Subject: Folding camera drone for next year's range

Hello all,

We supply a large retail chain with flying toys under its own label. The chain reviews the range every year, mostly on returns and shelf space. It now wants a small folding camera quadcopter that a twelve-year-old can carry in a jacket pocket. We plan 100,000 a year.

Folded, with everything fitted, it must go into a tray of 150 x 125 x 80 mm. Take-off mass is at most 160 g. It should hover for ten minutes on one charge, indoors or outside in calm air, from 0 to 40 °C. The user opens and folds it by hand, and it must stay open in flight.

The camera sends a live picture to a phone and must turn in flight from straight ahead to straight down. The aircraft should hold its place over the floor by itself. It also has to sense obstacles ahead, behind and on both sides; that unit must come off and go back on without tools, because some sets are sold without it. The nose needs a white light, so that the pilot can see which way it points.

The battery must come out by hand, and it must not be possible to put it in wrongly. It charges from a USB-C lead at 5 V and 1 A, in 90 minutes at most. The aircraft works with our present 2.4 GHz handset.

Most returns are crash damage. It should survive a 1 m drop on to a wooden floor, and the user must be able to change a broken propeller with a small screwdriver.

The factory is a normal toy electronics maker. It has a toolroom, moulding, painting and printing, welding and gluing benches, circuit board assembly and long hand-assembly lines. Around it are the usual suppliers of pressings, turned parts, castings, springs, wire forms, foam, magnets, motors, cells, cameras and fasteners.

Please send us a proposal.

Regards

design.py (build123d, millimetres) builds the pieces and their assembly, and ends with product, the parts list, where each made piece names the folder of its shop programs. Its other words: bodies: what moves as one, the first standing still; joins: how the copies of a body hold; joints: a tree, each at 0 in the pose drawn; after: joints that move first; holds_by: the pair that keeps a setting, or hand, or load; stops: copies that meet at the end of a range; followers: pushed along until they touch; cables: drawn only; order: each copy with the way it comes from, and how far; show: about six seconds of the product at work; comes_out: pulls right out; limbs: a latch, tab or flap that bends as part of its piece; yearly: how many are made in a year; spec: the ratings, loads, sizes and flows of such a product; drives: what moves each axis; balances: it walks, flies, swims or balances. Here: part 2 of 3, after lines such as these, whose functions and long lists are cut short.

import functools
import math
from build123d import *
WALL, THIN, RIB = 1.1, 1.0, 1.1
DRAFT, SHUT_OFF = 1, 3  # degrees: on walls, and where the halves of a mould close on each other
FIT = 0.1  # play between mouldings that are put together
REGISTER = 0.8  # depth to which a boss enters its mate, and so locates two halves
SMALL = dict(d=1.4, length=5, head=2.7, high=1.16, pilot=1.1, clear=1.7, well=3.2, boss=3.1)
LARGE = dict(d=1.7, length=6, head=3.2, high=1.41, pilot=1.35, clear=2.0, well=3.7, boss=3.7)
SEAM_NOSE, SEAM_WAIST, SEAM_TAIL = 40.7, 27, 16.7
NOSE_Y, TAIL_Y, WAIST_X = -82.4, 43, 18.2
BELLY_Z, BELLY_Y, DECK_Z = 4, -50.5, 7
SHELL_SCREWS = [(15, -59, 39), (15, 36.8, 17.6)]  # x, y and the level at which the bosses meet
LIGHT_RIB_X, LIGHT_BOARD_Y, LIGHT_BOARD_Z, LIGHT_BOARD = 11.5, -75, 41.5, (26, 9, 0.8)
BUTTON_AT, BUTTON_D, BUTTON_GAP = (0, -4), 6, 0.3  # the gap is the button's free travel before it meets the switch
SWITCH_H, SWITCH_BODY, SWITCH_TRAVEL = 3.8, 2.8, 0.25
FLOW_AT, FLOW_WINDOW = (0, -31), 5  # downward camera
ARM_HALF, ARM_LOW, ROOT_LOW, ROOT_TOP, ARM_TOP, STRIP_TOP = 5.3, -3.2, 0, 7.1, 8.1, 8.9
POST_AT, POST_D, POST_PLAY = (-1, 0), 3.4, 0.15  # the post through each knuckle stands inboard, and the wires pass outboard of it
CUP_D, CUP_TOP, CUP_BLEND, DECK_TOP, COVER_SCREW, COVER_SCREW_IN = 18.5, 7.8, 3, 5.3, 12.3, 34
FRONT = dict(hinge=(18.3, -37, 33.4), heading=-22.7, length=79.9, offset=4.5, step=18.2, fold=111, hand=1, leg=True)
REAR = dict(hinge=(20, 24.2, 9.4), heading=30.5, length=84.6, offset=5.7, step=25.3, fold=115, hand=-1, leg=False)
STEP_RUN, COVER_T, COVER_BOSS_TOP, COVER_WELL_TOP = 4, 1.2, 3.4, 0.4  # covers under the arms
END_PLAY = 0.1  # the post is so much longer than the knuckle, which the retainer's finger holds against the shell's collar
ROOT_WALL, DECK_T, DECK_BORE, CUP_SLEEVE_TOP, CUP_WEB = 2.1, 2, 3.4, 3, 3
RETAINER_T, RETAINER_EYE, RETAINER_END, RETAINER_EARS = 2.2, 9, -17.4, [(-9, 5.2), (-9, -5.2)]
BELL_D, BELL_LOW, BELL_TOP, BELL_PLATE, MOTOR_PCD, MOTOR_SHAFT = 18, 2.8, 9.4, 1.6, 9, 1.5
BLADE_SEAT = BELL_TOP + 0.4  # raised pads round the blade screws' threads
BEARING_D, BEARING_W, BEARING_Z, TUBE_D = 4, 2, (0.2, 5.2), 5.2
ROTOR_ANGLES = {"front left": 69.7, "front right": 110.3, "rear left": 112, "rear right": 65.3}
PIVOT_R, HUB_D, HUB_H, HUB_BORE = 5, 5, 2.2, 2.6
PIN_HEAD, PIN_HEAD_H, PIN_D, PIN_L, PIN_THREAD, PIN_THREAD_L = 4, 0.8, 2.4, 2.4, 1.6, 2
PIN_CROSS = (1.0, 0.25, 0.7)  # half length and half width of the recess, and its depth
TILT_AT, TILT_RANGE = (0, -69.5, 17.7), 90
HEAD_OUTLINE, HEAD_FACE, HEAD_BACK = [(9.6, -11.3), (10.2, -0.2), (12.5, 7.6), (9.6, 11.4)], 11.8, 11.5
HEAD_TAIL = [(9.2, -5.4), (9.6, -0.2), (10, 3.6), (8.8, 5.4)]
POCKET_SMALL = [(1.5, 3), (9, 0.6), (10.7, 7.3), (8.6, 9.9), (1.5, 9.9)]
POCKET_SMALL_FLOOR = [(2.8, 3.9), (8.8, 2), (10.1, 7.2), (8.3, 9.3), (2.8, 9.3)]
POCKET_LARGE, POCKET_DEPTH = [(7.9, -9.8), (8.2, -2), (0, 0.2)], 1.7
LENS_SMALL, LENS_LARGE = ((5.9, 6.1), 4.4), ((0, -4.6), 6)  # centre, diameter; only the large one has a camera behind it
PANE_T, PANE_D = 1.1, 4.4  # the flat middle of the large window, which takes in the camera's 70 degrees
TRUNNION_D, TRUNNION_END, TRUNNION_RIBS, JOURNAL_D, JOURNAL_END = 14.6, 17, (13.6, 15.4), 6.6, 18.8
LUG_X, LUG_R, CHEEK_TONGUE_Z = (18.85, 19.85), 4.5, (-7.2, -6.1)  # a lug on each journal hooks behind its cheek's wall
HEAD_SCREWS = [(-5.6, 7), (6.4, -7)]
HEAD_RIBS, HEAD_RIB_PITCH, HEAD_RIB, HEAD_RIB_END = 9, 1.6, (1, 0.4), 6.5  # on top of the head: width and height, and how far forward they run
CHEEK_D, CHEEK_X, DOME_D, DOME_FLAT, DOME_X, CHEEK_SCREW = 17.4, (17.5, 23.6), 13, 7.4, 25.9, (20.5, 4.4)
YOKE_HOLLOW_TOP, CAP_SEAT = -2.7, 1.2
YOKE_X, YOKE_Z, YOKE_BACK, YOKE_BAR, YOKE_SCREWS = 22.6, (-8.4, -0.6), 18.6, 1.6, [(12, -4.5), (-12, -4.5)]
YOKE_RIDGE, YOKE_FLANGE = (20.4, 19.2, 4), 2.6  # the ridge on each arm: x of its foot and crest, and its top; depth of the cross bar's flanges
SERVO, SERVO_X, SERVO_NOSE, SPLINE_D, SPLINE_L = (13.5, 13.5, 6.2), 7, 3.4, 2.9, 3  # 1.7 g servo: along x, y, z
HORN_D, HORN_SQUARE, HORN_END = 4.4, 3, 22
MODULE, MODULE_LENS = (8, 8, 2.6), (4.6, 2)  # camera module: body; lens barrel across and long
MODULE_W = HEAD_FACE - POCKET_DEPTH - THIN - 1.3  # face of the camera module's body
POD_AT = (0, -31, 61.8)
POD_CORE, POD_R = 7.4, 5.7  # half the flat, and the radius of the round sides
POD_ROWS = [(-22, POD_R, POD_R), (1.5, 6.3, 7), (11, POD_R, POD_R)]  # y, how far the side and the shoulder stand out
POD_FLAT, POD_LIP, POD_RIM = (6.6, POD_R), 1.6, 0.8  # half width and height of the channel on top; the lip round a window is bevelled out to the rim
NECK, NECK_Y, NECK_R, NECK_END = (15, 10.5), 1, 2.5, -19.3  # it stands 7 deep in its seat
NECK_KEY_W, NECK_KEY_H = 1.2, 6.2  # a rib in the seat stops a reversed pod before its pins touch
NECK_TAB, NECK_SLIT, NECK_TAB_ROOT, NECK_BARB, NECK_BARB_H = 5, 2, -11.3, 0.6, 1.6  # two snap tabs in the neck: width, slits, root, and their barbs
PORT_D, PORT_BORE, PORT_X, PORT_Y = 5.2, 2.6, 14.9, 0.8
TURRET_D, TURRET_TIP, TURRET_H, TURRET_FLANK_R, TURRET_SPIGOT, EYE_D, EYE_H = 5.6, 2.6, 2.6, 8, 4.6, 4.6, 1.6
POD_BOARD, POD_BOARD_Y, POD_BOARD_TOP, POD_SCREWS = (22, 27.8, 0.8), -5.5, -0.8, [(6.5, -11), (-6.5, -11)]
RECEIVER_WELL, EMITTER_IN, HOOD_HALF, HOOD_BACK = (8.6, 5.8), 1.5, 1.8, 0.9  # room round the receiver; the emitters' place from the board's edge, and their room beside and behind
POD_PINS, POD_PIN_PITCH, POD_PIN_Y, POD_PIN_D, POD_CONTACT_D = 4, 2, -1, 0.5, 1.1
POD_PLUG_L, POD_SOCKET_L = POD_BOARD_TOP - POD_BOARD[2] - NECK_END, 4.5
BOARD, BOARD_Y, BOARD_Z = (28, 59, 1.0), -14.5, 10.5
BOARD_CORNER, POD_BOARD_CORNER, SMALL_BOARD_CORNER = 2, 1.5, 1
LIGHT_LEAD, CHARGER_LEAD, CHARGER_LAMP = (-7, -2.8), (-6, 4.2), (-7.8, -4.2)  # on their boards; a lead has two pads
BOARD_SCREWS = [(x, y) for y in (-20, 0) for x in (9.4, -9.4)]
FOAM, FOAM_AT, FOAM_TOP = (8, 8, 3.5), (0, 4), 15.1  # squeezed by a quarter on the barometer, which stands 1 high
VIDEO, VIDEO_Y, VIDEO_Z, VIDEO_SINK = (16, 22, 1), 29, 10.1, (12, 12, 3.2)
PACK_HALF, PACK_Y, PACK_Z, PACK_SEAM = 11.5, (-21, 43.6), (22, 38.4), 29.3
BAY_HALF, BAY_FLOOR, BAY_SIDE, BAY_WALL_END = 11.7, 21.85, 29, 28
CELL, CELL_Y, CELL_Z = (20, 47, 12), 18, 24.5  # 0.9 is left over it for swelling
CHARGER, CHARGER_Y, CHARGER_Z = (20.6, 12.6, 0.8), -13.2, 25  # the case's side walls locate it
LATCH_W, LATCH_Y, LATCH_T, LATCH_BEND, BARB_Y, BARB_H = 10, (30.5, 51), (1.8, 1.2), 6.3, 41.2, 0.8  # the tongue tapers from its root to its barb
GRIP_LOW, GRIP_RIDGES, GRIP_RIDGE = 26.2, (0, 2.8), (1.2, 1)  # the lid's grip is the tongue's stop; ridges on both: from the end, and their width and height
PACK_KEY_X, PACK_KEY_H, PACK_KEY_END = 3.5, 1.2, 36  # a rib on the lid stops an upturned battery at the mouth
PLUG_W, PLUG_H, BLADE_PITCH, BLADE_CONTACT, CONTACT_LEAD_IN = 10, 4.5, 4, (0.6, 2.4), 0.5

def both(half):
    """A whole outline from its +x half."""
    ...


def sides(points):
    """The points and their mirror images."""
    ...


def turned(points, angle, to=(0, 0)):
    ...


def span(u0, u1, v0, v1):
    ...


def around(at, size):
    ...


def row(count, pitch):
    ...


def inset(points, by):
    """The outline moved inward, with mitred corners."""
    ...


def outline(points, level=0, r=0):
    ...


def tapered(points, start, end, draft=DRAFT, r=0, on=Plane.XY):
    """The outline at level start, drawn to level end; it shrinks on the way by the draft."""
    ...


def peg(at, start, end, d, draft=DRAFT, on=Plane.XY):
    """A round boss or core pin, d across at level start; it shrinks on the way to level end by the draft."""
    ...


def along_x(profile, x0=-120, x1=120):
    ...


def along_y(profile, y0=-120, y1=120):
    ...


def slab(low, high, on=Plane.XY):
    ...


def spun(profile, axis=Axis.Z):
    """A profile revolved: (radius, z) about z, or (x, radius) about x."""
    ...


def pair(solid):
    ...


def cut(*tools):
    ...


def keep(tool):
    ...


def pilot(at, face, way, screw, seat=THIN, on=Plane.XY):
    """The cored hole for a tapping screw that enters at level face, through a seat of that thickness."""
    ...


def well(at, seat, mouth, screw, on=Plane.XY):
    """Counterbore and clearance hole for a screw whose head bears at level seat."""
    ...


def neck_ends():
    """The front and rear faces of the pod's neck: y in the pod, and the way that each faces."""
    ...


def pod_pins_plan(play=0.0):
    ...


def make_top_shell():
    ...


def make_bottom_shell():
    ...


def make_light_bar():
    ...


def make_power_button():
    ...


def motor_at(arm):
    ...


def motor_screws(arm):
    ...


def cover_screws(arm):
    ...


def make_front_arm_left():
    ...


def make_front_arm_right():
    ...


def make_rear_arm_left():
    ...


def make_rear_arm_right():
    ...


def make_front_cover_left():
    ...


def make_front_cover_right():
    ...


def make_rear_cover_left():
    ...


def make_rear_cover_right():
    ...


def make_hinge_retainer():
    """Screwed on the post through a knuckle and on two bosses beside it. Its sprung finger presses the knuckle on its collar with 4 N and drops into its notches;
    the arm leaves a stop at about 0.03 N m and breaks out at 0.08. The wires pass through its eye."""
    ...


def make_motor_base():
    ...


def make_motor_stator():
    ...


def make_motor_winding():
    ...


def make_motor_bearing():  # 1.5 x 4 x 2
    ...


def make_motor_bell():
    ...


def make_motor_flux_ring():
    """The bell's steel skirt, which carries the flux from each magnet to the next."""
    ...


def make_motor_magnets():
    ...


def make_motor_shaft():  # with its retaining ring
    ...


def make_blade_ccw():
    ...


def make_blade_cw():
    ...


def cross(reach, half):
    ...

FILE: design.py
def blade_screw_profile(thread_d):
    """Radius and z; z = 0 is the shoulder that seats on the bell."""
    top = PIN_L + PIN_HEAD_H
    return [(0, -PIN_THREAD_L), (thread_d / 2 - 0.15, -PIN_THREAD_L), (thread_d / 2, -PIN_THREAD_L + 0.15), (thread_d / 2, 0), (PIN_D / 2, 0), (PIN_D / 2, PIN_L),
            (PIN_HEAD / 2, PIN_L), (PIN_HEAD / 2, top - 0.2), (PIN_HEAD / 2 - 0.2, top), (0, top)]


def make_blade_screw():
    with BuildPart() as screw:
        add(spun(blade_screw_profile(PIN_THREAD)))
        cut(tapered(cross(*PIN_CROSS[:2]), PIN_L + PIN_HEAD_H, PIN_L + PIN_HEAD_H - PIN_CROSS[2], 0))
    return screw.part


def pan_screw(d, length, head, high, point, **_):
    with BuildPart() as screw:
        add(spun([(0, -length), (d * 0.11 if point > 0.5 else d * 0.38, -length), (d / 2, point - length), (d / 2, 0), (head / 2, 0), (head / 2, high * 0.55), (head * 0.34, high), (0, high)]))
        cut(tapered(cross(head * 0.26, d * 0.13), high, high * 0.35, 0))
    return screw.part


def make_small_screw():
    return pan_screw(point=0.8 * SMALL["d"], **SMALL)


def make_large_screw():
    return pan_screw(point=0.8 * LARGE["d"], **LARGE)


def make_motor_screw():
    return pan_screw(2, 4, 4, 1.6, 0.24)


# Camera. Plane.XZ has its normal forward, so its levels are the distance ahead of the tilt axis.

def trunnions(wall=0.0):
    r = TRUNNION_D / 2 - wall
    if wall:
        return spun([(-TRUNNION_END + wall, 0), (-TRUNNION_END + wall + 0.2, r), (TRUNNION_END - wall - 0.2, r), (TRUNNION_END - wall, 0)], Axis.X)
    grooves = [p for x in TRUNNION_RIBS for p in ((x - 0.35, r), (x, r - 0.25), (x + 0.35, r))]
    half = [*grooves, (TRUNNION_END - 0.2, r), (TRUNNION_END, JOURNAL_D / 2), (JOURNAL_END - 0.1, JOURNAL_D / 2), (JOURNAL_END, 0)]
    return spun([*((-x, v) for x, v in reversed(half)), *half], Axis.X)


def head_front_body(wall=0.0):
    face = HEAD_FACE - (POCKET_DEPTH + THIN) * wall / THIN
    return tapered(inset(both(HEAD_OUTLINE), wall), 0, face, 1.5, 1.6 - wall, Plane.XZ)


def head_rear_body(wall=0.0):
    rows = [(HEAD_OUTLINE, wall, 0), (HEAD_OUTLINE, wall + 0.15, -4.5 + wall / 3), (HEAD_TAIL, wall * 1.1, -HEAD_BACK + wall)]
    return Solid.make_loft([Plane.XZ * outline(inset(both(half), by), w, 1.6 - wall) for half, by, w in rows], ruled=True)


def lenses():
    return [LENS_LARGE, *((p, LENS_SMALL[1]) for p in sides([LENS_SMALL[0]]))]


def journal_bore():
    return peg((0, 0), -LUG_X[1] - 1, LUG_X[1] + 1, HORN_D + 0.3, 0, Plane.YZ)


def servo_plan(play=0.0):
    """The servo's case seen from the front."""
    return inset(span(SERVO_X - SERVO[0], SERVO_X, -SERVO[2] / 2, SERVO[2] / 2), -play)


def journal_lugs():
    """A quarter collar on each journal. It ties the head to both cheeks, and stays under the axis as the head tilts."""
    inner, outer = LUG_X
    collar = spun([(JOURNAL_END - 1, 0), (JOURNAL_END - 1, JOURNAL_D / 2 - 0.05), (inner, JOURNAL_D / 2 - 0.05), (inner + 0.03, LUG_R), (outer - 0.06, LUG_R), (outer, 0)], Axis.X)
    return pair(collar & tapered(span(0, 30, -10, 0), 0, 10, on=Plane.XZ))


def head_ribs():
    width, high = HEAD_RIB
    return [tapered(around((x, HEAD_OUTLINE[-1][1]), (width, 2 * high)), 0, HEAD_RIB_END, 1.5, on=Plane.XZ) for x in row(HEAD_RIBS, HEAD_RIB_PITCH)]


def make_camera_front():
    floor, inner = HEAD_FACE - POCKET_DEPTH, HEAD_FACE - POCKET_DEPTH - THIN
    with BuildPart() as front:
        add(head_front_body())
        fillet(front.edges().group_by(Axis.Y)[0], 0.5)
        add([trunnions() & slab(0, 20, Plane.XZ), *journal_lugs(), *head_ribs()])
        cut(head_front_body(THIN), trunnions(WALL), journal_bore())
        funnel = Solid.make_loft([Plane.XZ * outline(POCKET_SMALL, HEAD_FACE + 0.01, 0.6), Plane.XZ * outline(POCKET_SMALL_FLOOR, floor, 0.6)], ruled=True)
        cut(*pair(funnel), tapered(both(POCKET_LARGE), HEAD_FACE + 0.01, floor, 20, 0.6, Plane.XZ))
        for at, d in lenses():
            add(peg(at, floor - 0.1, floor + 0.6, d + 1.3, 10, Plane.XZ))
            cut(peg(at, floor, HEAD_FACE + 1, d + 0.1, 0, Plane.XZ))
        add([peg(p, -REGISTER, inner + 0.1, SMALL["boss"], -DRAFT, Plane.XZ) for p in HEAD_SCREWS])
        add([tapered(around((x, 2.2), (RIB, 2.6)), SERVO_NOSE + FIT, inner + 0.1, -0.5, on=Plane.XZ) for x in (-2, 4)])  # hold the servo in
        add(peg(LENS_LARGE[0], MODULE_W, inner + 0.1, MODULE_LENS[0] + 2.2, -DRAFT, Plane.XZ))  # the camera module's seat
        cut(peg(LENS_LARGE[0], MODULE_W - 0.01, floor + 0.01, MODULE_LENS[0] + FIT, 0, Plane.XZ))
        cut(*(pilot(p, -REGISTER, 1, SMALL, on=Plane.XZ) for p in HEAD_SCREWS))
    return front.part


def head_openings():
    """What the cavity forms in the camera's back: the screw wells and the slot for the leads."""
    return [*(well(p, -REGISTER - THIN, -HEAD_BACK - 1, SMALL, Plane.XZ) for p in HEAD_SCREWS),
            tapered(around((-4, -6.4), (7.4, 3)), -HEAD_BACK - 1, -6, SHUT_OFF, 1, Plane.XZ)]


def make_camera_back():
    with BuildPart() as inside:
        add([peg(p, 0, -HEAD_BACK, SMALL["well"] + 2 * WALL, -DRAFT, Plane.XZ) for p in HEAD_SCREWS])
        cut(*(peg(p, -REGISTER, 0.1, SMALL["boss"] + 1.5 * FIT, -5, Plane.XZ) for p in HEAD_SCREWS))
        for x in (-1.5, 2):
            add(tapered(span(x - RIB / 2, x + RIB / 2, -12, 12), -0.5, -HEAD_BACK, -0.5, on=Plane.XZ))
        add([tapered(span(x - RIB / 2, x + RIB / 2, -2.5, 2.5), -3, -HEAD_BACK, -0.5, on=Plane.XZ) for x in (SERVO_X + 0.8, SERVO_X - SERVO[0] - 0.8)])
        keep(head_rear_body(THIN / 2))
        cut(tapered(servo_plan(0.02), SERVO_NOSE - SERVO[1], 1, -0.5, on=Plane.XZ))
    with BuildPart() as back:
        add([head_rear_body(), trunnions() & slab(-20, 0, Plane.XZ)])
        cut(head_rear_body(THIN), trunnions(WALL), journal_bore())
        add(inside.part)
        cut(*head_openings())
    return back.part


def make_large_lens():
    """A flat pane in a raised ring. Both faces are plane where the camera looks through, so it has no power of its own."""
    r = LENS_LARGE[1] / 2
    with BuildPart() as glass:
        with BuildSketch(Plane.XZ):
            Polygon((0, 0), (r, 0), (r, PANE_T + 0.1), (r - 0.4, PANE_T + 0.3), (PANE_D / 2, PANE_T), (0, PANE_T), align=None)
        revolve()
    return glass.part


def make_small_lens():
    """A dummy: a disc with a raised ring and a shallow dome."""
    d = LENS_SMALL[1]
    with BuildPart() as glass:
        with BuildSketch(Plane.XZ):
            with BuildLine():
                Polyline((0.3, 1.4), (0, 1.4), (0, 0), (d / 2, 0), (d / 2, 1), (d * 0.4, 1.1), (d * 0.3, 1))
                RadiusArc((d * 0.3, 1), (0.3, 1.4), -d * 0.6)
            make_face()
        revolve()
    return glass.part


def cheek(wall=0.0):
    """The left cheek with its dome; with a wall, its hollow."""
    r, (inner, outer) = CHEEK_D / 2, CHEEK_X
    if wall:
        return spun([(inner + wall, 0), (inner + wall + 0.2, r - wall), (outer - wall - 0.2, r - wall), (outer - wall, DOME_D / 2 - wall), (DOME_X - wall - 0.1, DOME_FLAT / 2 - 0.7), (DOME_X - wall - 0.1, 0)], Axis.X)
    with BuildPart() as body:
        with BuildSketch():
            with BuildLine():
                Polyline((DOME_X, DOME_FLAT / 2), (DOME_X, 0), (inner - 0.5, 0), (inner - 0.5, r), (outer - 0.8, r), (outer - 0.1, r - 0.7), (outer, DOME_D / 2))
                RadiusArc((outer, DOME_D / 2), (DOME_X, DOME_FLAT / 2), 4)
            make_face()
        revolve(axis=Axis.X)
    return body.part


def journal_seat():
    return peg((0, 0), CHEEK_X[0] - 1, JOURNAL_END + 0.3, JOURNAL_D + 0.3, 0, Plane.YZ)


def between_cheeks():
    """The room for the head. It widens toward the front, for draft."""
    reach = YOKE_BACK - YOKE_BAR
    return tapered(both([(CHEEK_X[0] + 0.2, -15), (CHEEK_X[0], 0), (CHEEK_X[0] - reach * math.tan(math.radians(SHUT_OFF)), reach)]), -30, 30, 0)


def cheek_half(way):
    """The front (1) or rear (-1) half of the left cheek, with the journal's bearing, the screw's boss and the seat that clamps the horn's square end."""
    x, z = CHEEK_SCREW
    with BuildPart() as inside:
        add(tapered(span(CHEEK_X[0], CHEEK_X[1] - 0.5, z - 2.1, CHEEK_D), 0, way * CHEEK_D, -DRAFT, on=Plane.XZ))
        add(tapered(span(JOURNAL_END + 1.4, HORN_END - 0.4, YOKE_HOLLOW_TOP, z), 0, way * CHEEK_D, -0.5, on=Plane.XZ))
        keep(cheek(0.5))
    with BuildPart() as half:
        add(cheek())
        keep(slab(0, way * CHEEK_D, Plane.XZ))
        cut(cheek(THIN))
        add(inside.part)
        cut(between_cheeks(), journal_seat(), along_x(around((0, 0), [HORN_SQUARE] * 2), JOURNAL_END, HORN_END + 0.3))
    return half.part


def cap_well():
    return well(CHEEK_SCREW, CAP_SEAT, CHEEK_D, SMALL, Plane.XZ)


@functools.cache
def make_cheek_cap_left():
    with BuildPart() as cap:
        add(cheek_half(1))
        add(tapered(span(CHEEK_X[0], CHEEK_X[1], -CHEEK_D, CHEEK_TONGUE_Z[1]), 0, CHEEK_D, on=Plane.XZ) & cheek(0.5))
        add(tapered(span(CHEEK_X[0] + THIN + 3 * FIT, CHEEK_X[1] - THIN - 3 * FIT, *CHEEK_TONGUE_Z), 0, -REGISTER, 5, on=Plane.XZ))  # locates the cap in the bracket
        cut(cap_well())
    return cap.part


def make_cheek_cap_right():
    return mirror(make_cheek_cap_left(), Plane.YZ)


def yoke_hollow():
    return tapered(span(CHEEK_X[0] + THIN + 0.1, YOKE_X - 0.9, YOKE_Z[0] + WALL, YOKE_HOLLOW_TOP), 0.01, 1.5 - YOKE_BACK, 0.7, on=Plane.XZ)


def make_camera_bracket():
    with BuildPart() as left:
        inner, outer, low, top = CHEEK_X[0] - 1.5, YOKE_X + 0.3, YOKE_Z[0] - 0.2, YOKE_Z[1] + 0.2
        foot, crest, high = YOKE_RIDGE
        add(tapered([(inner, low), (outer, low), (outer, top), (foot, top), (crest, high), (inner, high)], 0, -YOKE_BACK, on=Plane.XZ))
        cut(cheek(THIN / 2), between_cheeks(), journal_seat())
        add(cheek_half(-1))
        cut(yoke_hollow(), pilot(CHEEK_SCREW, 0, -1, SMALL, CAP_SEAT, Plane.XZ))
    with BuildPart() as bracket:
        add(pair(left.part))
        add(tapered(span(-CHEEK_X[0] - 0.5, CHEEK_X[0] + 0.5, YOKE_Z[0] + 0.1, YOKE_Z[1] - 0.1), -YOKE_BACK, -YOKE_BACK + YOKE_BAR, 0, on=Plane.XZ))
        add(pair(tapered([(CHEEK_X[0] - 3.4, YOKE_BACK - YOKE_BAR), (CHEEK_X[0], YOKE_BACK - YOKE_BAR - 3.4), (CHEEK_X[0], YOKE_BACK - YOKE_BAR)], YOKE_Z[0] + 0.3, YOKE_Z[1] - 0.3, 0)))  # gussets
        for z in (YOKE_Z[0] + 0.1, YOKE_Z[1] - 0.1 - 1.2):  # flanges make the cross bar a channel
            add(tapered(span(-CHEEK_X[0] - 0.5, CHEEK_X[0] + 0.5, z, z + 1.2), YOKE_BAR - YOKE_BACK, YOKE_BAR + YOKE_FLANGE - YOKE_BACK, on=Plane.XZ))
        cut(*(peg(p, -YOKE_BACK - 1, 0, LARGE["clear"], 0, Plane.XZ) for p in YOKE_SCREWS))
    return bracket.part


def spline_section(play=0.0):
    """The servo's output, with a flat."""
    return Face(Wire.make_circle(SPLINE_D / 2 + play)) - Face(outline(span(-3, 3, SPLINE_D / 2 - 0.4 + play, 3)))


def make_servo_case():
    with BuildPart() as case:
        add(along_x(span(-SERVO_NOSE, SERVO[1] - SERVO_NOSE, -SERVO[2] / 2, SERVO[2] / 2), SERVO_X - SERVO[0], SERVO_X))
        add(peg((0, 0), SERVO_X, SERVO_X + 1.5, 5, 0, Plane.YZ))
        cut(peg((0, 0), SERVO_X - 3, SERVO_X + 2, SPLINE_D + 0.06, 0, Plane.YZ))
    return case.part


def make_servo_output():
    with BuildPart() as output:
        add(peg((0, 0), SERVO_X - 2.95, SERVO_X + 1.8 + SPLINE_L, SPLINE_D, 0, Plane.YZ))
        cut(along_x(span(-3, 3, SPLINE_D / 2 - 0.4, 3), SERVO_X + 1.8, HORN_END))
    return output.part


def make_servo_horn():
    """A sleeve on the servo's output. Its square end is held by the left cheek, so the servo turns the head about it."""
    start = SERVO_X + 1.8
    with BuildPart() as horn:
        add(along_x(around((0, 0), [HORN_SQUARE] * 2), JOURNAL_END, HORN_END))
        keep(peg((0, 0), JOURNAL_END, HORN_END, 3.6, 0.5, Plane.YZ))
        add(spun([(start, 0), (start, HORN_D / 2 + 0.3), (start + SPLINE_L + 1, HORN_D / 2 + 0.2), (start + SPLINE_L + 1.5, 1.9), (JOURNAL_END + 0.5, 1.8), (JOURNAL_END + 0.5, 0)], Axis.X))
        extrude(Plane.YZ.offset(start) * spline_section(-0.04), amount=SPLINE_L, mode=Mode.SUBTRACT)
    return horn.part


def make_camera_module():  # looks along +z from the face of its body
    with BuildPart() as module:
        Box(*MODULE, align=(Align.CENTER, Align.CENTER, Align.MAX))
        Cylinder(MODULE_LENS[0] / 2, MODULE_LENS[1], align=(Align.CENTER, Align.CENTER, Align.MIN))
        cut(peg((0, 0), MODULE_LENS[1], MODULE_LENS[1] - 0.5, 2.6, 45))
    return module.part


# Obstacle pod

def stadium(y, wide, high, by):
    """The pod's section at y, moved in by so much: round sides, with a level top that may stand higher than the bottom is deep."""
    edges = []
    for s in (1, -1):
        points = [Vector(s * POD_CORE, y, by - POD_R), Vector(s * (POD_CORE + wide - by), y, 0), Vector(s * POD_CORE, y, high - by)][::s]
        corners = [Vector(points[1].X, y, p.Z) for p in points[::2]]
        edges += [Edge.make_bezier(a, c, b, weights=[1, math.sqrt(0.5), 1]) for a, c, b in zip(points, corners, points[1:])]
        edges.append(Edge.make_line(points[2], Vector(-points[2].X, y, points[2].Z)))
    return Wire(edges)


@functools.cache
def pod_body(wall=0.0):
    with BuildPart() as body:
        add(Solid.make_loft([stadium(y + wall * end, wide, high, wall) for (y, wide, high), end in zip(POD_ROWS, (1, 0, -1))], ruled=True))
        half, level = POD_FLAT[0] + wall / 2, POD_FLAT[1] - wall + 0.02
        cut(along_y(both([(half, level), (half + 2, level + 2.4)])))
        add(tapered(inset(around((0, NECK_Y), NECK), wall), NECK_END + wall, -3, -DRAFT, NECK_R - wall))
    return body.part


def pod_ends():
    """Each end of the pod: its y, and the way that it faces."""
    return (POD_ROWS[0][0], -1), (POD_ROWS[-1][0], 1)


def pod_end_plate(y0, y1, by):
    """A plate of the pod's end section, moved in by so much."""
    with BuildPart() as plate:
        with BuildSketch(Plane.XZ.offset(-y0)):
            SlotCenterToCenter(2 * POD_CORE, 2 * (POD_R - by))
        extrude(amount=y0 - y1)
    return plate.part


def pod_mouth(y, way):
    """The opening in one end of the pod, with the bevel of its lip."""
    run = (POD_LIP - POD_RIM) / 0.5
    with BuildPart() as mouth:
        for out, by in ((0.2, POD_RIM - 0.2 * run), (-0.5, POD_LIP), (-5, POD_LIP)):
            with BuildSketch(Plane.XZ.offset(-y - way * out)):
                SlotCenterToCenter(2 * POD_CORE, 2 * (POD_R - by))
        loft(ruled=True)
    return mouth.part


def pod_ports():
    """The openings through which the emitters look: to both sides, ahead and behind."""
    return [peg((PORT_Y, 0), -PORT_X - 1, PORT_X + 1, PORT_BORE, 0, Plane.YZ), *(pod_mouth(y, way) for y, way in pod_ends())]


def pod_shut_offs():
    """Outside each end the core leans back from the parting, so that the cavity does not rub on it."""
    run = 0.25 + POD_R * math.tan(math.radians(2 * SHUT_OFF))
    return [pod_end_plate(y, y + way, POD_RIM / 2) & along_x([(y, -POD_R), (y + way * 0.25, -POD_R), (y + way * run, 0), (y + way * 0.25, POD_R), (y, POD_R)]) for y, way in pod_ends()]


def emitters():
    """Where each infrared emitter stands on the pod's board, and the way that it looks."""
    side, end = (v / 2 - EMITTER_IN for v in POD_BOARD[:2])
    return [((-side, PORT_Y), 180), ((0, POD_BOARD_Y - end), 270), ((side, PORT_Y), 0), ((0, POD_BOARD_Y + end), 90)]


def emitter_hood(at, way):
    """Walls from the roof down to the board, behind and beside an emitter; at the sides they run on to the pod's wall."""
    back, reach = -HOOD_BACK - WALL, EMITTER_IN + 0.2
    half = [(reach, HOOD_HALF), (-HOOD_BACK, HOOD_HALF)], [(back, HOOD_HALF + WALL), (reach, HOOD_HALF + WALL)]
    plan = [*half[0], *((u, -v) for u, v in half[0][::-1]), *((u, -v) for u, v in half[1][::-1]), *half[1]]
    wings = [span(EMITTER_IN, PORT_X, side * HOOD_HALF, side * (HOOD_HALF + WALL)) for side in (1, -1) if way % 180 == 0]
    return [tapered(turned(plan, way, at), POD_BOARD_TOP, 8, -0.5), *(tapered(turned(wing, way, at), 0, 8, -0.5) for wing in wings)]


@functools.cache
def pod_shell():
    with BuildPart() as shell:
        add(pod_body())
        add(pair(spun([(12.7, 0), (12.7, PORT_D / 2 + 0.2), (PORT_X - 0.4, PORT_D / 2), (PORT_X - 0.05, PORT_D / 2 - 0.4), (PORT_X, 0)], Axis.X).translate((0, PORT_Y, 0))))
        cut(pod_body(WALL))
        for y, way in pod_ends():  # a groove between rim and rib holds each window
            add(pod_end_plate(y - way * (WALL + 1.2), y - way * (WALL + 2.1), 0.4))
        cut(*pod_ports())
    return shell.part


def make_pod_top():
    with BuildPart() as screens:  # a closed well round the receiver and a hood round each emitter stand on the board, so no light passes inside
        add(tapered(inset(around((0, 0), RECEIVER_WELL), -WALL), POD_BOARD_TOP, 8, -0.5))
        cut(tapered(around((0, 0), RECEIVER_WELL), POD_BOARD_TOP, 8, 0.5))
        add([wall for at, way in emitters() for wall in emitter_hood(at, way)])
        keep(pod_body(WALL / 2))
    with BuildPart() as top:
        add(pod_shell())
        keep(slab(0, 20))
        add(screens.part)
        add([peg(p, POD_BOARD_TOP, POD_FLAT[1] - 0.5, SMALL["boss"], -DRAFT) for p in POD_SCREWS])
        cut(*(pilot(p, POD_BOARD_TOP, 1, SMALL, THIN + POD_BOARD[2]) for p in POD_SCREWS))
        cut(peg((0, 0), POD_FLAT[1] + 1, 3, TURRET_SPIGOT + FIT, 0))
    return top.part


def pod_openings():
    """What the cavity forms in the pod's bottom: screw wells, the neck's mouth, the slits beside its tabs, and its keyway."""
    slits = [tapered(around((x, y - way * WALL / 2), (NECK_SLIT, WALL + 2)), NECK_END - 0.1, NECK_TAB_ROOT, SHUT_OFF) for y, way in neck_ends() for x in row(2, NECK_TAB + NECK_SLIT)]
    mouth = tapered(inset(around((0, NECK_Y), NECK), WALL + 0.03), NECK_END - 1, NECK_END + WALL + 0.01, 0, NECK_R - WALL)
    keyway = tapered(around((NECK[0] / 2 - WALL / 2, NECK_Y), (WALL + 2, NECK_KEY_W + 1)), NECK_END - 0.1, NECK_END + NECK_KEY_H + 0.5, SHUT_OFF)
    return [*(well(p, POD_BOARD_TOP - POD_BOARD[2] - THIN, -9, SMALL) for p in POD_SCREWS), mouth, *slits, keyway]


def make_pod_bottom():
    with BuildPart() as inside:
        add([peg(p, POD_BOARD_TOP - POD_BOARD[2], -9, SMALL["well"] + 2 * THIN, -DRAFT) for p in POD_SCREWS])
        add(pair(tapered(span(9.5, 15, 4.5, 4.5 + RIB), POD_BOARD_TOP - POD_BOARD[2], -9, -0.5)))
        keep(pod_body(WALL / 2))
    with BuildPart() as bottom:
        add(pod_shell())
        keep(slab(-20, 0))
        add(inside.part)
        for y, way in neck_ends():  # barbs with a lead-in and a 45 degree back
            barb = [(-0.3, 0), (0, 0), (NECK_BARB, NECK_BARB_H - NECK_BARB - 0.15), (NECK_BARB, NECK_BARB_H - NECK_BARB), (-0.3, NECK_BARB_H + 0.3)]
            add(along_x([(y + way * u, NECK_END + v) for u, v in barb], -NECK_TAB / 2, NECK_TAB / 2))
        cut(*pod_openings())
    return bottom.part


def make_pod_window():
    """Faces -y; y = 0 is the end of the pod."""
    with BuildPart() as window:
        add(pod_end_plate(0.5, WALL + FIT, POD_LIP + FIT))
        add(pod_end_plate(WALL + FIT, WALL + 1.1, WALL + FIT))
        add(peg((0, 0), -0.5, EYE_H - 0.5, EYE_D, 3, Plane.XZ))
        fillet(window.edges().sort_by(Axis.Y)[0], 0.3)
        cut(peg((0, 0), -WALL - 1.2, EYE_H - 1.6, EYE_D - 2, 3, Plane.XZ))
        cut(along_y(span(-1.5, 1.5, -POD_R, POD_LIP + FIT - POD_R)))  # pocket for the gate
    return window.part


def make_pod_turret():
    """A solid light guide: a level echo enters its flank, and the opposite flank mirrors it down on to the receiver. z = 0 is the top of the pod."""
    r, spigot_r = TURRET_D / 2, TURRET_SPIGOT / 2
    with BuildPart() as turret:
        with BuildSketch(Plane.XZ):
            with BuildLine():
                Polyline((TURRET_TIP / 2, TURRET_H), (0, TURRET_H), (0, -WALL), (spigot_r - 0.2, -WALL), (spigot_r, 0.2 - WALL), (spigot_r, 0), (r, 0))
                RadiusArc((r, 0), (TURRET_TIP / 2, TURRET_H), -TURRET_FLANK_R)
            make_face()
        revolve()
    return turret.part


def board(size, r, holes=(), d=0.0):
    with BuildPart() as plate:
        with BuildSketch():
            RectangleRounded(*size[:2], r)
            if holes:
                with Locations(*holes):
                    Circle(d / 2, mode=Mode.SUBTRACT)
        extrude(amount=size[2])
    return plate.part


def make_pod_board():
    return board(POD_BOARD, POD_BOARD_CORNER, [(x, y - POD_BOARD_Y) for x, y in POD_SCREWS], SMALL["clear"])


def pod_pins():
    return [(x, POD_PIN_Y) for x in row(POD_PINS, POD_PIN_PITCH)]


def make_pod_plug():  # body of a 2.0 mm stacking header, 4 ways; z = 0 is the board's underside
    with BuildPart() as plug:
        add(tapered(pod_pins_plan(-0.2), 0, 0.6 - POD_PLUG_L, 0))
        cut(*(peg(p, 0, -POD_PLUG_L, POD_PIN_D, 0) for p in pod_pins()))
    return plug.part


def make_pod_plug_pin():
    with BuildPart() as pin:
        Cylinder(POD_PIN_D / 2, POD_PLUG_L + 3, align=(Align.CENTER, Align.CENTER, Align.MAX))
        chamfer(pin.edges().sort_by(Axis.Z)[0], 0.15)
    return pin.part


def make_pod_socket():  # body of a 2.0 mm socket, 4 ways; z = 0 is the floor of the pod's seat
    with BuildPart() as socket:
        add([tapered(pod_pins_plan(), 0, -WALL, 0), tapered(pod_pins_plan(0.6), -WALL, -POD_SOCKET_L, 0)])
        cut(*(peg(p, 0, -POD_SOCKET_L, POD_CONTACT_D, 0) for p in pod_pins()))
    return socket.part


def make_pod_socket_contact():  # grips its pin
    with BuildPart() as contact:
        Cylinder(POD_CONTACT_D / 2, POD_SOCKET_L, align=(Align.CENTER, Align.CENTER, Align.MAX))
        cut(peg((0, 0), 0, -3.6, POD_PIN_D - 0.04, 0))
    return contact.part


# Boards and battery

def make_flight_board():
    return board(BOARD, BOARD_CORNER, [(x, y - BOARD_Y) for x, y in BOARD_SCREWS], LARGE["clear"])

def make_light_board():
    return board(LIGHT_BOARD, SMALL_BOARD_CORNER)


def make_charge_board():
    return board(CHARGER, SMALL_BOARD_CORNER)


def make_video_module():
    with BuildPart() as module:
        add(board(VIDEO, SMALL_BOARD_CORNER))
        chip = VIDEO[2] + 1.8
        add([tapered(around((0, 3), VIDEO_SINK), VIDEO[2], chip + 0.8, 0), *(tapered(around((x, -8.5), (4, 3)), VIDEO[2], VIDEO[2] + 1.6, 0) for x in row(3, 5))])
        add([tapered(around((x, 3), (0.8, VIDEO_SINK[1])), chip, chip + VIDEO_SINK[2], 0) for x in row(5, (VIDEO_SINK[0] - 0.8) / 4)])  # fins of its heat sink
    return module.part


def make_switch_body():  # PTS647 tact switch, 4.5 x 4.5 x 3.8; z = 0 is the board's underside
    with BuildPart() as body:
        add(tapered(around((0, 0), (4.5, 4.5)), 0, -SWITCH_BODY, 0))
        cut(peg((0, 0), -SWITCH_H, -1, 2.6, 0))
    return body.part


def make_switch_plunger():
    with BuildPart() as plunger:
        add(peg((0, 0), -1 - SWITCH_TRAVEL, -SWITCH_H, 2.5, 0))
    return plunger.part


def make_barometer_foam():
    with BuildPart() as foam:
        Box(*FOAM, align=(Align.CENTER, Align.CENTER, Align.MIN))
    return foam.part


def bay_wells():
    """What the cavity forms in the bay: the screw wells, and the hollow of the foam's pedestal."""
    return [*(well(p, BOARD_Z + BOARD[2] + WALL, BAY_FLOOR + 0.01, LARGE) for p in BOARD_SCREWS), tapered(inset(around(FOAM_AT, FOAM), WALL), FOAM_TOP + WALL, BAY_FLOOR + 0.01, -DRAFT)]


def make_battery_bay():
    front, under, outer = PACK_Y[0] - 0.15, BAY_FLOOR - THIN, BAY_HALF + THIN
    with BuildPart() as bay:
        add(tapered(span(-outer, outer, front - 5.4, BAY_WALL_END), under, BAY_FLOOR, 0))
        add(tapered(span(-BAY_HALF + FIT, BAY_HALF - FIT, BAY_WALL_END, TAIL_Y - 0.3), under, BAY_FLOOR, 0))
        add(pair(tapered(span(BAY_HALF - 0.1, outer, -16, BAY_WALL_END), BAY_FLOOR, BAY_SIDE, 0.5)))
        add(tapered(span(-7, 7, front - 1.2, front), BAY_FLOOR, PACK_SEAM + PLUG_H, 0.5))
        cut(tapered(span(-PLUG_W / 2, PLUG_W / 2, front - 3, front + 3), PACK_SEAM, 40, -0.5))
        cheek_x, behind = PLUG_W / 2 + 1, PACK_Y[0] - 4  # two angles back the plug against the push of the battery
        angle = [(cheek_x, front), (cheek_x, behind), (cheek_x - 2, behind), (cheek_x - 2, behind - 1.25), (cheek_x + 1.25, behind - 1.25), (cheek_x + 1.25, front)]
        add(pair(tapered(angle, BAY_FLOOR, PACK_SEAM + PLUG_H, 0.5)))
        add(tapered(span(-BAY_HALF + FIT, BAY_HALF - FIT, TAIL_Y - 1.4, TAIL_Y - 0.3), under, SEAM_TAIL, 0.5))  # apron that closes the tail
        add([peg(p, BOARD_Z + BOARD[2], under + 0.5, LARGE["well"] + 2 * THIN + 0.1, -DRAFT) for p in BOARD_SCREWS])
        add(tapered(around(FOAM_AT, FOAM), FOAM_TOP, under + 0.5, -DRAFT))
        cut(*bay_wells())
        cut(tapered(span(-LATCH_W / 2 - 0.5, LATCH_W / 2 + 0.5, BARB_Y - 3, BARB_Y + 0.3), under - 1, BAY_FLOOR + 1, 0))  # the latch's catch
        cut(tapered(around((0, -9), (11, 12)), under - 1, BAY_FLOOR + 1, 0, 2))  # window for cooling air; over the video module the floor is closed, and shields the battery
    return bay.part


def pack_body(way, wall=0.0):
    """The upper (1) or lower (-1) half of the battery; with a wall, its room. The ends are as thick as the shells."""
    more = wall * (WALL / THIN - 1)
    return tapered(inset(span(-PACK_HALF, PACK_HALF, PACK_Y[0] + more, PACK_Y[1] - more), wall), PACK_SEAM, PACK_Z[way > 0] - way * wall, DRAFT, 1.8 - wall)


def latch_slots():
    return pair(tapered(span(LATCH_W / 2, LATCH_W / 2 + 1, LATCH_Y[0], LATCH_Y[1]), PACK_Z[0] - 1, PACK_Z[0] + THIN + 0.01, 0))


def case_notches():
    """Room over the latch, and the mouth of the USB-C receptacle (8.94 x 3.26)."""
    return [tapered(span(-LATCH_W / 2 - 1, LATCH_W / 2 + 1, PACK_Y[1] - 2, LATCH_Y[1] + 1), PACK_Z[0] + THIN, PACK_SEAM + 1, -SHUT_OFF),
            tapered(span(PACK_HALF - 2, PACK_HALF + 1, CHARGER_Y - 4.6, CHARGER_Y + 4.6), CHARGER_Z + CHARGER[2] - 0.2, PACK_SEAM + 1, -SHUT_OFF)]


def socket_notch():
    return tapered(span(-PLUG_W / 2, PLUG_W / 2, PACK_Y[0] - 1, PACK_Y[0] + 2), PACK_SEAM + PLUG_H, PACK_SEAM - 1, -SHUT_OFF)


def grip_ridges(level, way):
    width, high = GRIP_RIDGE
    return [tapered(span(-LATCH_W / 2, LATCH_W / 2, LATCH_Y[1] - back - width, LATCH_Y[1] - back), level, level + way * high, 0) for back in GRIP_RIDGES]


def make_battery_case():
    floor, board_y = PACK_Z[0] + THIN, CHARGER_Y + CHARGER[1] / 2
    with BuildPart() as case:
        add(pack_body(-1))
        cut(pack_body(-1, THIN))
        cut(*latch_slots(), *case_notches())
        root, tip = (PACK_Z[0] + t for t in LATCH_T)
        tongue = [(LATCH_Y[0] - 12, PACK_Z[0]), (LATCH_Y[1], PACK_Z[0]), (LATCH_Y[1], tip), (BARB_Y, tip), (LATCH_Y[0], root), (LATCH_Y[0] - 8, root), (LATCH_Y[0] - 12, floor)]
        add(along_x(tongue, -LATCH_W / 2, LATCH_W / 2))
        add(tapered(span(-7, 7, LATCH_Y[0] - 3, LATCH_Y[0]), floor, root, 0))  # ties the tongue's root to the ribs under the cell
        add(along_x([(BARB_Y - 2.4, PACK_Z[0]), (BARB_Y, PACK_Z[0]), (BARB_Y, PACK_Z[0] - BARB_H), (BARB_Y - 0.4, PACK_Z[0] - BARB_H)], -LATCH_W / 2, LATCH_W / 2))
        add(grip_ridges(PACK_Z[0], -1))
        add(pair(tapered(span(6.5, 6.5 + RIB, CELL_Y - CELL[1] / 2, CELL_Y + CELL[1] / 2), CELL_Z, floor, -DRAFT)))
        add([tapered(around((0, CHARGER_Y + y), (12, RIB)), CHARGER_Z, floor, -DRAFT) for y in (-2, 2)])
        add(tapered(span(-6, 6, board_y + FIT, board_y + FIT + RIB), CHARGER_Z + 1, floor, 0))
    return case.part


def lamp_hole():
    return peg((CHARGER_LAMP[0], CHARGER_Y + CHARGER_LAMP[1]), PACK_Z[1] - THIN - 0.01, PACK_Z[1] + 1, 2, -DRAFT)


def lid_tongues():
    """They locate the lid in the case's side and front walls for welding."""
    side, front = PACK_HALF - THIN - FIT, PACK_Y[0] + WALL + FIT
    return span(side - RIB, side, CHARGER_Y + 5.1, CHARGER_Y + 7), span(side - 3.4, side - 1, front, front + RIB)


def make_battery_lid():
    with BuildPart() as lid:
        add(pack_body(1))
        cut(pack_body(1, THIN))
        add(tapered(span(-LATCH_W / 2 - 0.9, LATCH_W / 2 + 0.9, PACK_Y[1] - WALL, PACK_Y[1]), PACK_SEAM, PACK_Z[0] + THIN + 1.9, 0.5))  # closes the case over the latch
        grip = span(-LATCH_W / 2 - 0.5, LATCH_W / 2 + 0.5, PACK_Y[1] - 0.5, LATCH_Y[1] + 0.2)  # thumb and finger pinch it and the latch together, and pull
        add([tapered(grip, PACK_SEAM, PACK_SEAM + WALL), tapered(grip, PACK_SEAM, GRIP_LOW), *grip_ridges(PACK_SEAM + WALL, 1)])
        cut(tapered(inset(grip, WALL), PACK_SEAM, GRIP_LOW - 1, -DRAFT))
        add(tapered(span(PACK_KEY_X - RIB / 2, PACK_KEY_X + RIB / 2, PACK_Y[0] + 0.5, PACK_KEY_END), PACK_Z[1], PACK_Z[1] + PACK_KEY_H))
        for plan, low in ((span(4.6, 4.6 + RIB, PACK_Y[0] + 0.6, PACK_Y[0] + 8), PACK_SEAM + PLUG_H), (span(4.6, 4.6 + RIB, PACK_Y[0] + 6 + FIT, PACK_Y[0] + 9.8), PACK_SEAM + 0.5)):
            add(pair(tapered(plan, low, PACK_Z[1] - 0.5, -0.5)))  # ribs over and behind the socket
        for tongue in lid_tongues():
            add(pair(tapered(tongue, PACK_SEAM, PACK_SEAM - 1.5, 2)))
            add(pair(tapered(inset(tongue, -0.3), PACK_SEAM, PACK_Z[1] - 0.5, -0.5)))
        cut(socket_notch(), lamp_hole())
    return lid.part


def make_cell():
    with BuildPart() as cell:
        Box(*CELL, align=(Align.CENTER, Align.CENTER, Align.MIN))
        fillet(cell.edges().filter_by(Axis.Y), 1.5)
    return cell.part


def blade_plans():
    return [around((x, PLUG_H / 2), BLADE_CONTACT) for x in row(2, BLADE_PITCH)]


def blade_contacts(play, y0, y1):
    return [along_y(inset(plan, -play / 2), y0, y1) for plan in blade_plans()]


def make_battery_socket():  # y = 0 is the battery's front face
    with BuildPart() as socket:
        add([along_y(span(-PLUG_W / 2, PLUG_W / 2, 0, PLUG_H), 0.1, 1.2), along_y(span(-PLUG_W / 2 - 1, PLUG_W / 2 + 1, 0, PLUG_H), 1.2, 6)])
        cut(*blade_contacts(0.1, 0, 5))
        cut(*(tapered(inset(plan, -0.05 - CONTACT_LEAD_IN), -0.1, -1.1, math.degrees(math.atan(CONTACT_LEAD_IN)), on=Plane.XZ) for plan in blade_plans()))  # funnels find the blades
    return socket.part


def make_battery_plug():  # slides down into the notch of the bay's front wall
    with BuildPart() as plug:
        add([along_y(span(-PLUG_W / 2, PLUG_W / 2, 0, PLUG_H), -1.4, -0.1), along_y(span(-PLUG_W / 2 - 1, PLUG_W / 2 + 1, 0, PLUG_H), -4, -1.4)])
        add([*blade_contacts(0, -0.1, 3.8), *(tapered(plan, -3.8, -4.4, 18, on=Plane.XZ) for plan in blade_plans())])
    return plug.part


# Places

CORNERS = {"front left": (FRONT, 1), "front right": (FRONT, -1), "rear left": (REAR, 1), "rear right": (REAR, -1)}
DOWN, FORWARD, BACKWARD = Rot(180, 0, 0), Rot(90, 0, 0), Rot(-90, 0, 0)  # turn +z of a piece to -z, -y and +y
TILT, POD = Pos(*TILT_AT), Pos(*POD_AT)
BLADE_Z = BLADE_SEAT + FIT


def clockwise(corner):
    arm, side = CORNERS[corner]
    return arm["hand"] * side > 0


def arm_place(corner, s=0, t=0, z=0):
    """A point of an arm, with the arm's own axes."""
    arm, side = CORNERS[corner]
    x, y, level = arm["hinge"]
    return Location((side * x, y, level), arm["heading"] if side > 0 else 180 - arm["heading"]) * Pos(s, t * arm["hand"] * side, z)


def motor_place(corner):
    return arm_place(corner, *motor_at(CORNERS[corner][0]), DECK_TOP)


def rotor_place(corner):
    return Location(motor_place(corner).position, ROTOR_ANGLES[corner])


def blade_places(corner, z):
    return [rotor_place(corner) * Rot(0, 0, a) * Pos(PIVOT_R, 0, z) for a in (0, 180)]


def retainer_place(corner):
    arm, side = CORNERS[corner]
    x, y, level = arm["hinge"]
    return Location((side * x, y, level - END_PLAY if arm is FRONT else level + ROOT_TOP + END_PLAY), 90 - 90 * side) * (DOWN if arm is FRONT else Pos())


def cover_screw_places(corner):
    outer, inner = cover_screws(CORNERS[corner][0])
    return [arm_place(corner, *outer, COVER_BOSS_TOP + THIN), arm_place(corner, *inner, COVER_WELL_TOP - THIN) * DOWN]


if __name__ == "__main__":
    small, large, m2, pin = make_small_screw(), make_large_screw(), make_motor_screw(), make_blade_screw()
    base, stator, winding, bearing = make_motor_base(), make_motor_stator(), make_motor_winding(), make_motor_bearing()
    bell, ring, magnets, shaft = make_motor_bell(), make_motor_flux_ring(), make_motor_magnets(), make_motor_shaft()
    blade_cw, blade_ccw, retainer = make_blade_cw(), make_blade_ccw(), make_hinge_retainer()
    small_lens, module, window = make_small_lens(), make_camera_module(), make_pod_window()
    plug_pin, contact = make_pod_plug_pin(), make_pod_socket_contact()
    lens_w = HEAD_FACE - POCKET_DEPTH
    assembly = Compound(children=[
        Pos() * make_bottom_shell(),  # Bottom shell-1
        Pos() * make_top_shell(),  # Top shell-1
        Pos() * make_light_bar(),  # Light bar-1
        Pos(0, LIGHT_BOARD_Y, LIGHT_BOARD_Z) * FORWARD * make_light_board(),  # Light board-1
        *[Pos(x, y, z - WALL) * DOWN * large for x, y, z in sides(SHELL_SCREWS)],  # Shell screw
        arm_place("front left") * make_front_arm_left(),  # Front arm left-1
        arm_place("front right") * make_front_arm_right(),  # Front arm right-1
        arm_place("rear left") * make_rear_arm_left(),  # Rear arm left-1
        arm_place("rear right") * make_rear_arm_right(),  # Rear arm right-1
        arm_place("front left") * make_front_cover_left(),  # Front cover with leg left-1
        arm_place("front right") * make_front_cover_right(),  # Front cover with leg right-1
        arm_place("rear left") * make_rear_cover_left(),  # Rear cover left-1
        arm_place("rear right") * make_rear_cover_right(),  # Rear cover right-1
        *[place * small for c in CORNERS for place in cover_screw_places(c)],  # Cover screw
        *[retainer_place(c) * retainer for c in CORNERS],  # Hinge retainer
        *[retainer_place(c) * Pos(*p, RETAINER_T) * large for c in CORNERS for p in (*RETAINER_EARS, POST_AT)],  # Retainer screw
        *[motor_place(c) * base for c in CORNERS],  # Motor base
        *[motor_place(c) * stator for c in CORNERS],  # Motor stator
        *[motor_place(c) * winding for c in CORNERS],  # Motor winding
        *[motor_place(c) * Pos(0, 0, z) * bearing for c in CORNERS for z in BEARING_Z],  # Motor bearing
        *[rotor_place(c) * bell for c in CORNERS],  # Motor bell
        *[rotor_place(c) * ring for c in CORNERS],  # Motor flux ring
        *[rotor_place(c) * magnets for c in CORNERS],  # Motor magnets
        *[rotor_place(c) * shaft for c in CORNERS],  # Motor shaft
        *[arm_place(c, *p, DECK_TOP - DECK_T) * DOWN * m2 for c in CORNERS for p in motor_screws(CORNERS[c][0])],  # Motor screw
        *[place * blade_cw for c in CORNERS if clockwise(c) for place in blade_places(c, BLADE_Z)],  # Propeller blade CW
        *[place * blade_ccw for c in CORNERS if not clockwise(c) for place in blade_places(c, BLADE_Z)],  # Propeller blade CCW
        *[place * pin for c in CORNERS for place in blade_places(c, BLADE_SEAT)],  # Blade screw
        TILT * make_camera_bracket(),  # Camera bracket-1
        *[TILT * Pos(x, YOKE_BACK - YOKE_BAR, z) * FORWARD * large for x, z in YOKE_SCREWS],  # Bracket screw
        TILT * make_cheek_cap_left(),  # Cheek cap left-1
        TILT * make_cheek_cap_right(),  # Cheek cap right-1
        *[TILT * Pos(x, -CAP_SEAT, z) * FORWARD * small for x, z in sides([CHEEK_SCREW])],  # Cheek screw
        TILT * make_camera_front(),  # Camera front-1
        TILT * make_camera_back(),  # Camera back-1
        *[TILT * Pos(x, REGISTER + THIN, z) * BACKWARD * small for x, z in HEAD_SCREWS],  # Camera screw
        TILT * Pos(LENS_LARGE[0][0], -lens_w, LENS_LARGE[0][1]) * FORWARD * make_large_lens(),  # Large lens window-1
        *[TILT * Pos(x, -lens_w, z) * FORWARD * small_lens for x, z in sides([LENS_SMALL[0]])],  # Small lens window
        TILT * Pos(LENS_LARGE[0][0], -MODULE_W, LENS_LARGE[0][1]) * FORWARD * module,  # Camera module-1
        Pos(*FLOW_AT, BELLY_Z + WALL + 1.5) * DOWN * module,  # Camera module-2
        TILT * make_servo_case(),  # Tilt servo case-1
        TILT * make_servo_output(),  # Tilt servo output-1
        TILT * make_servo_horn(),  # Servo horn-1
        POD * make_pod_bottom(),  # Pod bottom-1
        POD * make_pod_top(),  # Pod top-1
        *[POD * Location((0, y, 0), 90 + 90 * way) * window for y, way in pod_ends()],  # Pod window
        POD * Pos(0, 0, POD_FLAT[1] + 0.02) * make_pod_turret(),  # Pod turret-1
        POD * Pos(0, POD_BOARD_Y, POD_BOARD_TOP - POD_BOARD[2]) * make_pod_board(),  # Pod board-1
        POD * Pos(0, 0, POD_BOARD_TOP - POD_BOARD[2]) * make_pod_plug(),  # Pod plug-1
        *[POD * Pos(*p, POD_BOARD_TOP - POD_BOARD[2]) * plug_pin for p in pod_pins()],  # Pod plug pin
        POD * Pos(0, 0, NECK_END) * make_pod_socket(),  # Pod socket-1
        *[POD * Pos(*p, NECK_END) * contact for p in pod_pins()],  # Pod socket contact
        *[POD * Pos(*p, POD_BOARD_TOP - POD_BOARD[2] - THIN) * DOWN * small for p in POD_SCREWS],  # Pod screw
        Pos(0, BOARD_Y, BOARD_Z) * make_flight_board(),  # Flight board-1
        Pos(*BUTTON_AT, BOARD_Z) * make_switch_body(),  # Power switch-1
        Pos(*BUTTON_AT, BOARD_Z) * make_switch_plunger(),  # Switch plunger-1
        Pos(*BUTTON_AT, BELLY_Z + WALL) * make_power_button(),  # Power button-1
        Pos(0, VIDEO_Y, VIDEO_Z) * make_video_module(),  # Video module-1
        Pos() * make_battery_bay(),  # Battery bay-1
        Pos(*FOAM_AT, FOAM_TOP - FOAM[2]) * make_barometer_foam(),  # Barometer foam-1
        *[Pos(*p, BOARD_Z + BOARD[2] + WALL) * large for p in BOARD_SCREWS],  # Board screw
        Pos(0, PACK_Y[0], PACK_SEAM) * make_battery_plug(),  # Battery plug-1
        Pos() * make_battery_case(),  # Battery case-1
        Pos() * make_battery_lid(),  # Battery lid-1
        Pos(0, CELL_Y, CELL_Z) * make_cell(),  # Battery cell-1
        Pos(0, CHARGER_Y, CHARGER_Z) * make_charge_board(),  # Charge board-1
        Pos(0, PACK_Y[0], PACK_SEAM) * make_battery_socket(),  # Battery socket-1
    ])


def made(name, material, finish, **more):
    return {name: {"folder": name.lower().replace(" with leg", "").replace(" ", "_"), "material": material, "finish": finish, **more}}


def copies(name, *numbers):
    return [f"{name}-{n}" for n in numbers]


def point(place):
    return [round(v, 2) for v in place.position]


GREY, DARK, BLACK = "#7c7e8a paint", "#48484a plastic", "#2a2a2c plastic"
MOTOR = "brushless outrunner motor 1503, 3500 rpm/V, 3.7 V, 12 W, 0.15 ohm, sensorless"
TILT_SERVO = "micro servo 1.7 g, 3.7 V, 0.015 N m, with potentiometer"
SWITCH = "tact switch 4.5 x 4.5 x 3.8 SMD, 12 V 50 mA"
HEADER, SOCKET = "stacking pin header 2.0 mm, 4 ways, 2 A", "socket 2.0 mm, 4 ways, 2 A, with spring contacts and leads"
SMALL_SCREW = {"bought": "TAPPING 1.4x5", "finish": "blackened steel"}
LARGE_SCREW = {"bought": "TAPPING 1.7x6", "finish": "blackened steel"}

PIECES = {
    **made("Top shell", "ABS", GREY), **made("Bottom shell", "ABS", GREY), **made("Light bar", "PC", "white plastic"), **made("Power button", "ABS", BLACK),
    **{k: v for name in ("Front arm", "Rear arm", "Front cover with leg", "Rear cover") for side in ("left", "right") for k, v in made(f"{name} {side}", "ABS", DARK).items()},
    **made("Hinge retainer", "acetal (POM)", "white plastic"),
    **made("Propeller blade CW", "PA6", "#555557 plastic"), **made("Propeller blade CCW", "PA6", "#555557 plastic"),
    **made("Blade screw", "cold-heading steel C10C", "nickel", threads=[{"male": True, "d": PIN_THREAD, "pitch": 0.35, "from": [0, 0, 0], "to": [0, 0, -PIN_THREAD_L]}]),
    **made("Camera bracket", "ABS", DARK), **made("Cheek cap left", "ABS", DARK), **made("Cheek cap right", "ABS", DARK),
    **made("Camera front", "ABS", "#68686a plastic"), **made("Camera back", "ABS", DARK), **made("Servo horn", "acetal (POM)", "white plastic"),
    **made("Large lens window", "acrylic", "clear"), **made("Small lens window", "acrylic", "clear"),
    **made("Pod top", "ABS", DARK), **made("Pod bottom", "ABS", DARK), **made("Pod window", "PC", "#38383a plastic"), **made("Pod turret", "PC", BLACK),
    **made("Battery bay", "ABS", BLACK), **made("Battery case", "ABS", DARK), **made("Battery lid", "ABS", DARK), **made("Barometer foam", "foam", "black foam"),
    **{k: v for name in ("Flight", "Charge") for k, v in made(f"{name} board", "FR4", "green").items()}, **made("Light board", "FR4", "white"), **made("Pod board", "FR4", "black"),
    "Motor base": {"bought": MOTOR, "material": "aluminium", "finish": "black anodised aluminium", "grams": 0.7,
                   "threads": [{"male": False, "d": 2, "pitch": 0.4, "from": [x, y, 0], "to": [x, y, 2.2]} for a in range(45, 360, 90) for x, y in turned([(MOTOR_PCD / 2, 0)], a)]},
    "Motor stator": {"bought": MOTOR, "material": "electrical steel M270-35A", "finish": "#3f6b4f paint", "grams": 1.6},
    "Motor winding": {"bought": MOTOR, "material": "copper", "finish": "copper", "grams": 1.3},
    "Motor bearing": {"bought": MOTOR, "material": "steel", "finish": "steel", "grams": 0.12},
    "Motor bell": {"bought": MOTOR, "material": "aluminium", "finish": "aluminium", "grams": 0.7,
                   "threads": [{"male": False, "d": PIN_THREAD, "pitch": 0.35, "from": [x, 0, BLADE_SEAT], "to": [x, 0, BELL_TOP - BELL_PLATE]} for x in (PIVOT_R, -PIVOT_R)]},
    "Motor flux ring": {"bought": MOTOR, "material": "steel", "finish": "nickel", "grams": 1.5},
    "Motor magnets": {"bought": MOTOR, "material": "NdFeB", "finish": "nickel", "grams": 0.7},
    "Motor shaft": {"bought": MOTOR, "material": "steel", "finish": "steel", "grams": 0.15},
    # These and the blade screws have a dry nylon patch on the thread, which is not drawn; liquid locker would crack the ABS. Driven to 0.03 N m, a head presses the deck with 9 MPa.
    "Motor screw": {"bought": "ISO7045 M2x4"},
    **{f"{name} screw": SMALL_SCREW for name in ("Cover", "Cheek", "Camera", "Pod")},
    **{f"{name} screw": LARGE_SCREW for name in ("Shell", "Retainer", "Bracket", "Board")},
    "Tilt servo case": {"bought": TILT_SERVO, "material": "plastic", "finish": "#2b4fa8 plastic", "grams": 1.6},
    "Tilt servo output": {"bought": TILT_SERVO, "material": "acetal", "finish": "white plastic", "grams": 0.1},
    "Camera module": {"bought": "camera module 8 x 8, 720p, 3.3 V 0.2 W, with lead", "material": "plastic", "finish": "black plastic", "grams": 0.5},
    "Video module": {"bought": "Wi-Fi video and optical flow module 16 x 22, 3.7 V 1 W, with finned heat sink", "material": "FR4", "finish": "#1d4f8f plastic", "grams": 2.6},
    "Power switch": {"bought": SWITCH, "material": "plastic", "finish": "steel", "grams": 0.08},
    "Switch plunger": {"bought": SWITCH, "material": "plastic", "finish": "black plastic", "grams": 0.02},
    "Pod plug": {"bought": HEADER, "material": "plastic", "finish": "black plastic", "grams": 0.28},
    "Pod plug pin": {"bought": HEADER, "material": "brass", "finish": "brass", "grams": 0.03},
    "Pod socket": {"bought": SOCKET, "material": "plastic", "finish": "black plastic", "grams": 0.12},
    "Pod socket contact": {"bought": SOCKET, "material": "phosphor bronze", "finish": "brass", "grams": 0.02},
    "Battery plug": {"bought": "battery blade plug, 2 poles, 15 A", "material": "plastic", "finish": "black plastic", "grams": 0.4},
    "Battery socket": {"bought": "battery blade socket, 2 poles, 15 A, with 0.5 mm lead-in", "material": "plastic", "finish": "black plastic", "grams": 0.5},
    "Battery cell": {"bought": "lithium polymer battery cell 3.7 V 0.95 Ah 25C, with protection circuit and 100k NTC thermistor", "material": "aluminium foil", "finish": "aluminium", "grams": 22.5},
}

NUMBER = {corner: k + 1 for k, corner in enumerate(CORNERS)}
ARM = {c: f"{c.split()[0].title()} arm {c.split()[1]}-1" for c in CORNERS}
COVER = {c: f"{'Front cover with leg' if CORNERS[c][0] is FRONT else 'Rear cover'} {c.split()[1]}-1" for c in CORNERS}
BLADES = {c: copies(f"Propeller blade {'CW' if clockwise(c) else 'CCW'}", *((1, 2) if CORNERS[c][0] is FRONT else (3, 4))) for c in CORNERS}
BLADE_SPLAY, BLADE_FOLD = 20, 90  # stowed, the blades point along their arm and a little away from the body
BLADE_SWING = (132, 144)  # how far a blade swings, trailing edge first and leading edge first, before it meets the other blade


def of(corner, name, count=1):
    """The copies of a piece that belong to one corner."""
    return copies(name, *range((NUMBER[corner] - 1) * count + 1, NUMBER[corner] * count + 1))


def fixed_motor(c):
    return [*of(c, "Motor base"), *of(c, "Motor stator"), *of(c, "Motor winding"), *of(c, "Motor bearing", 2)]
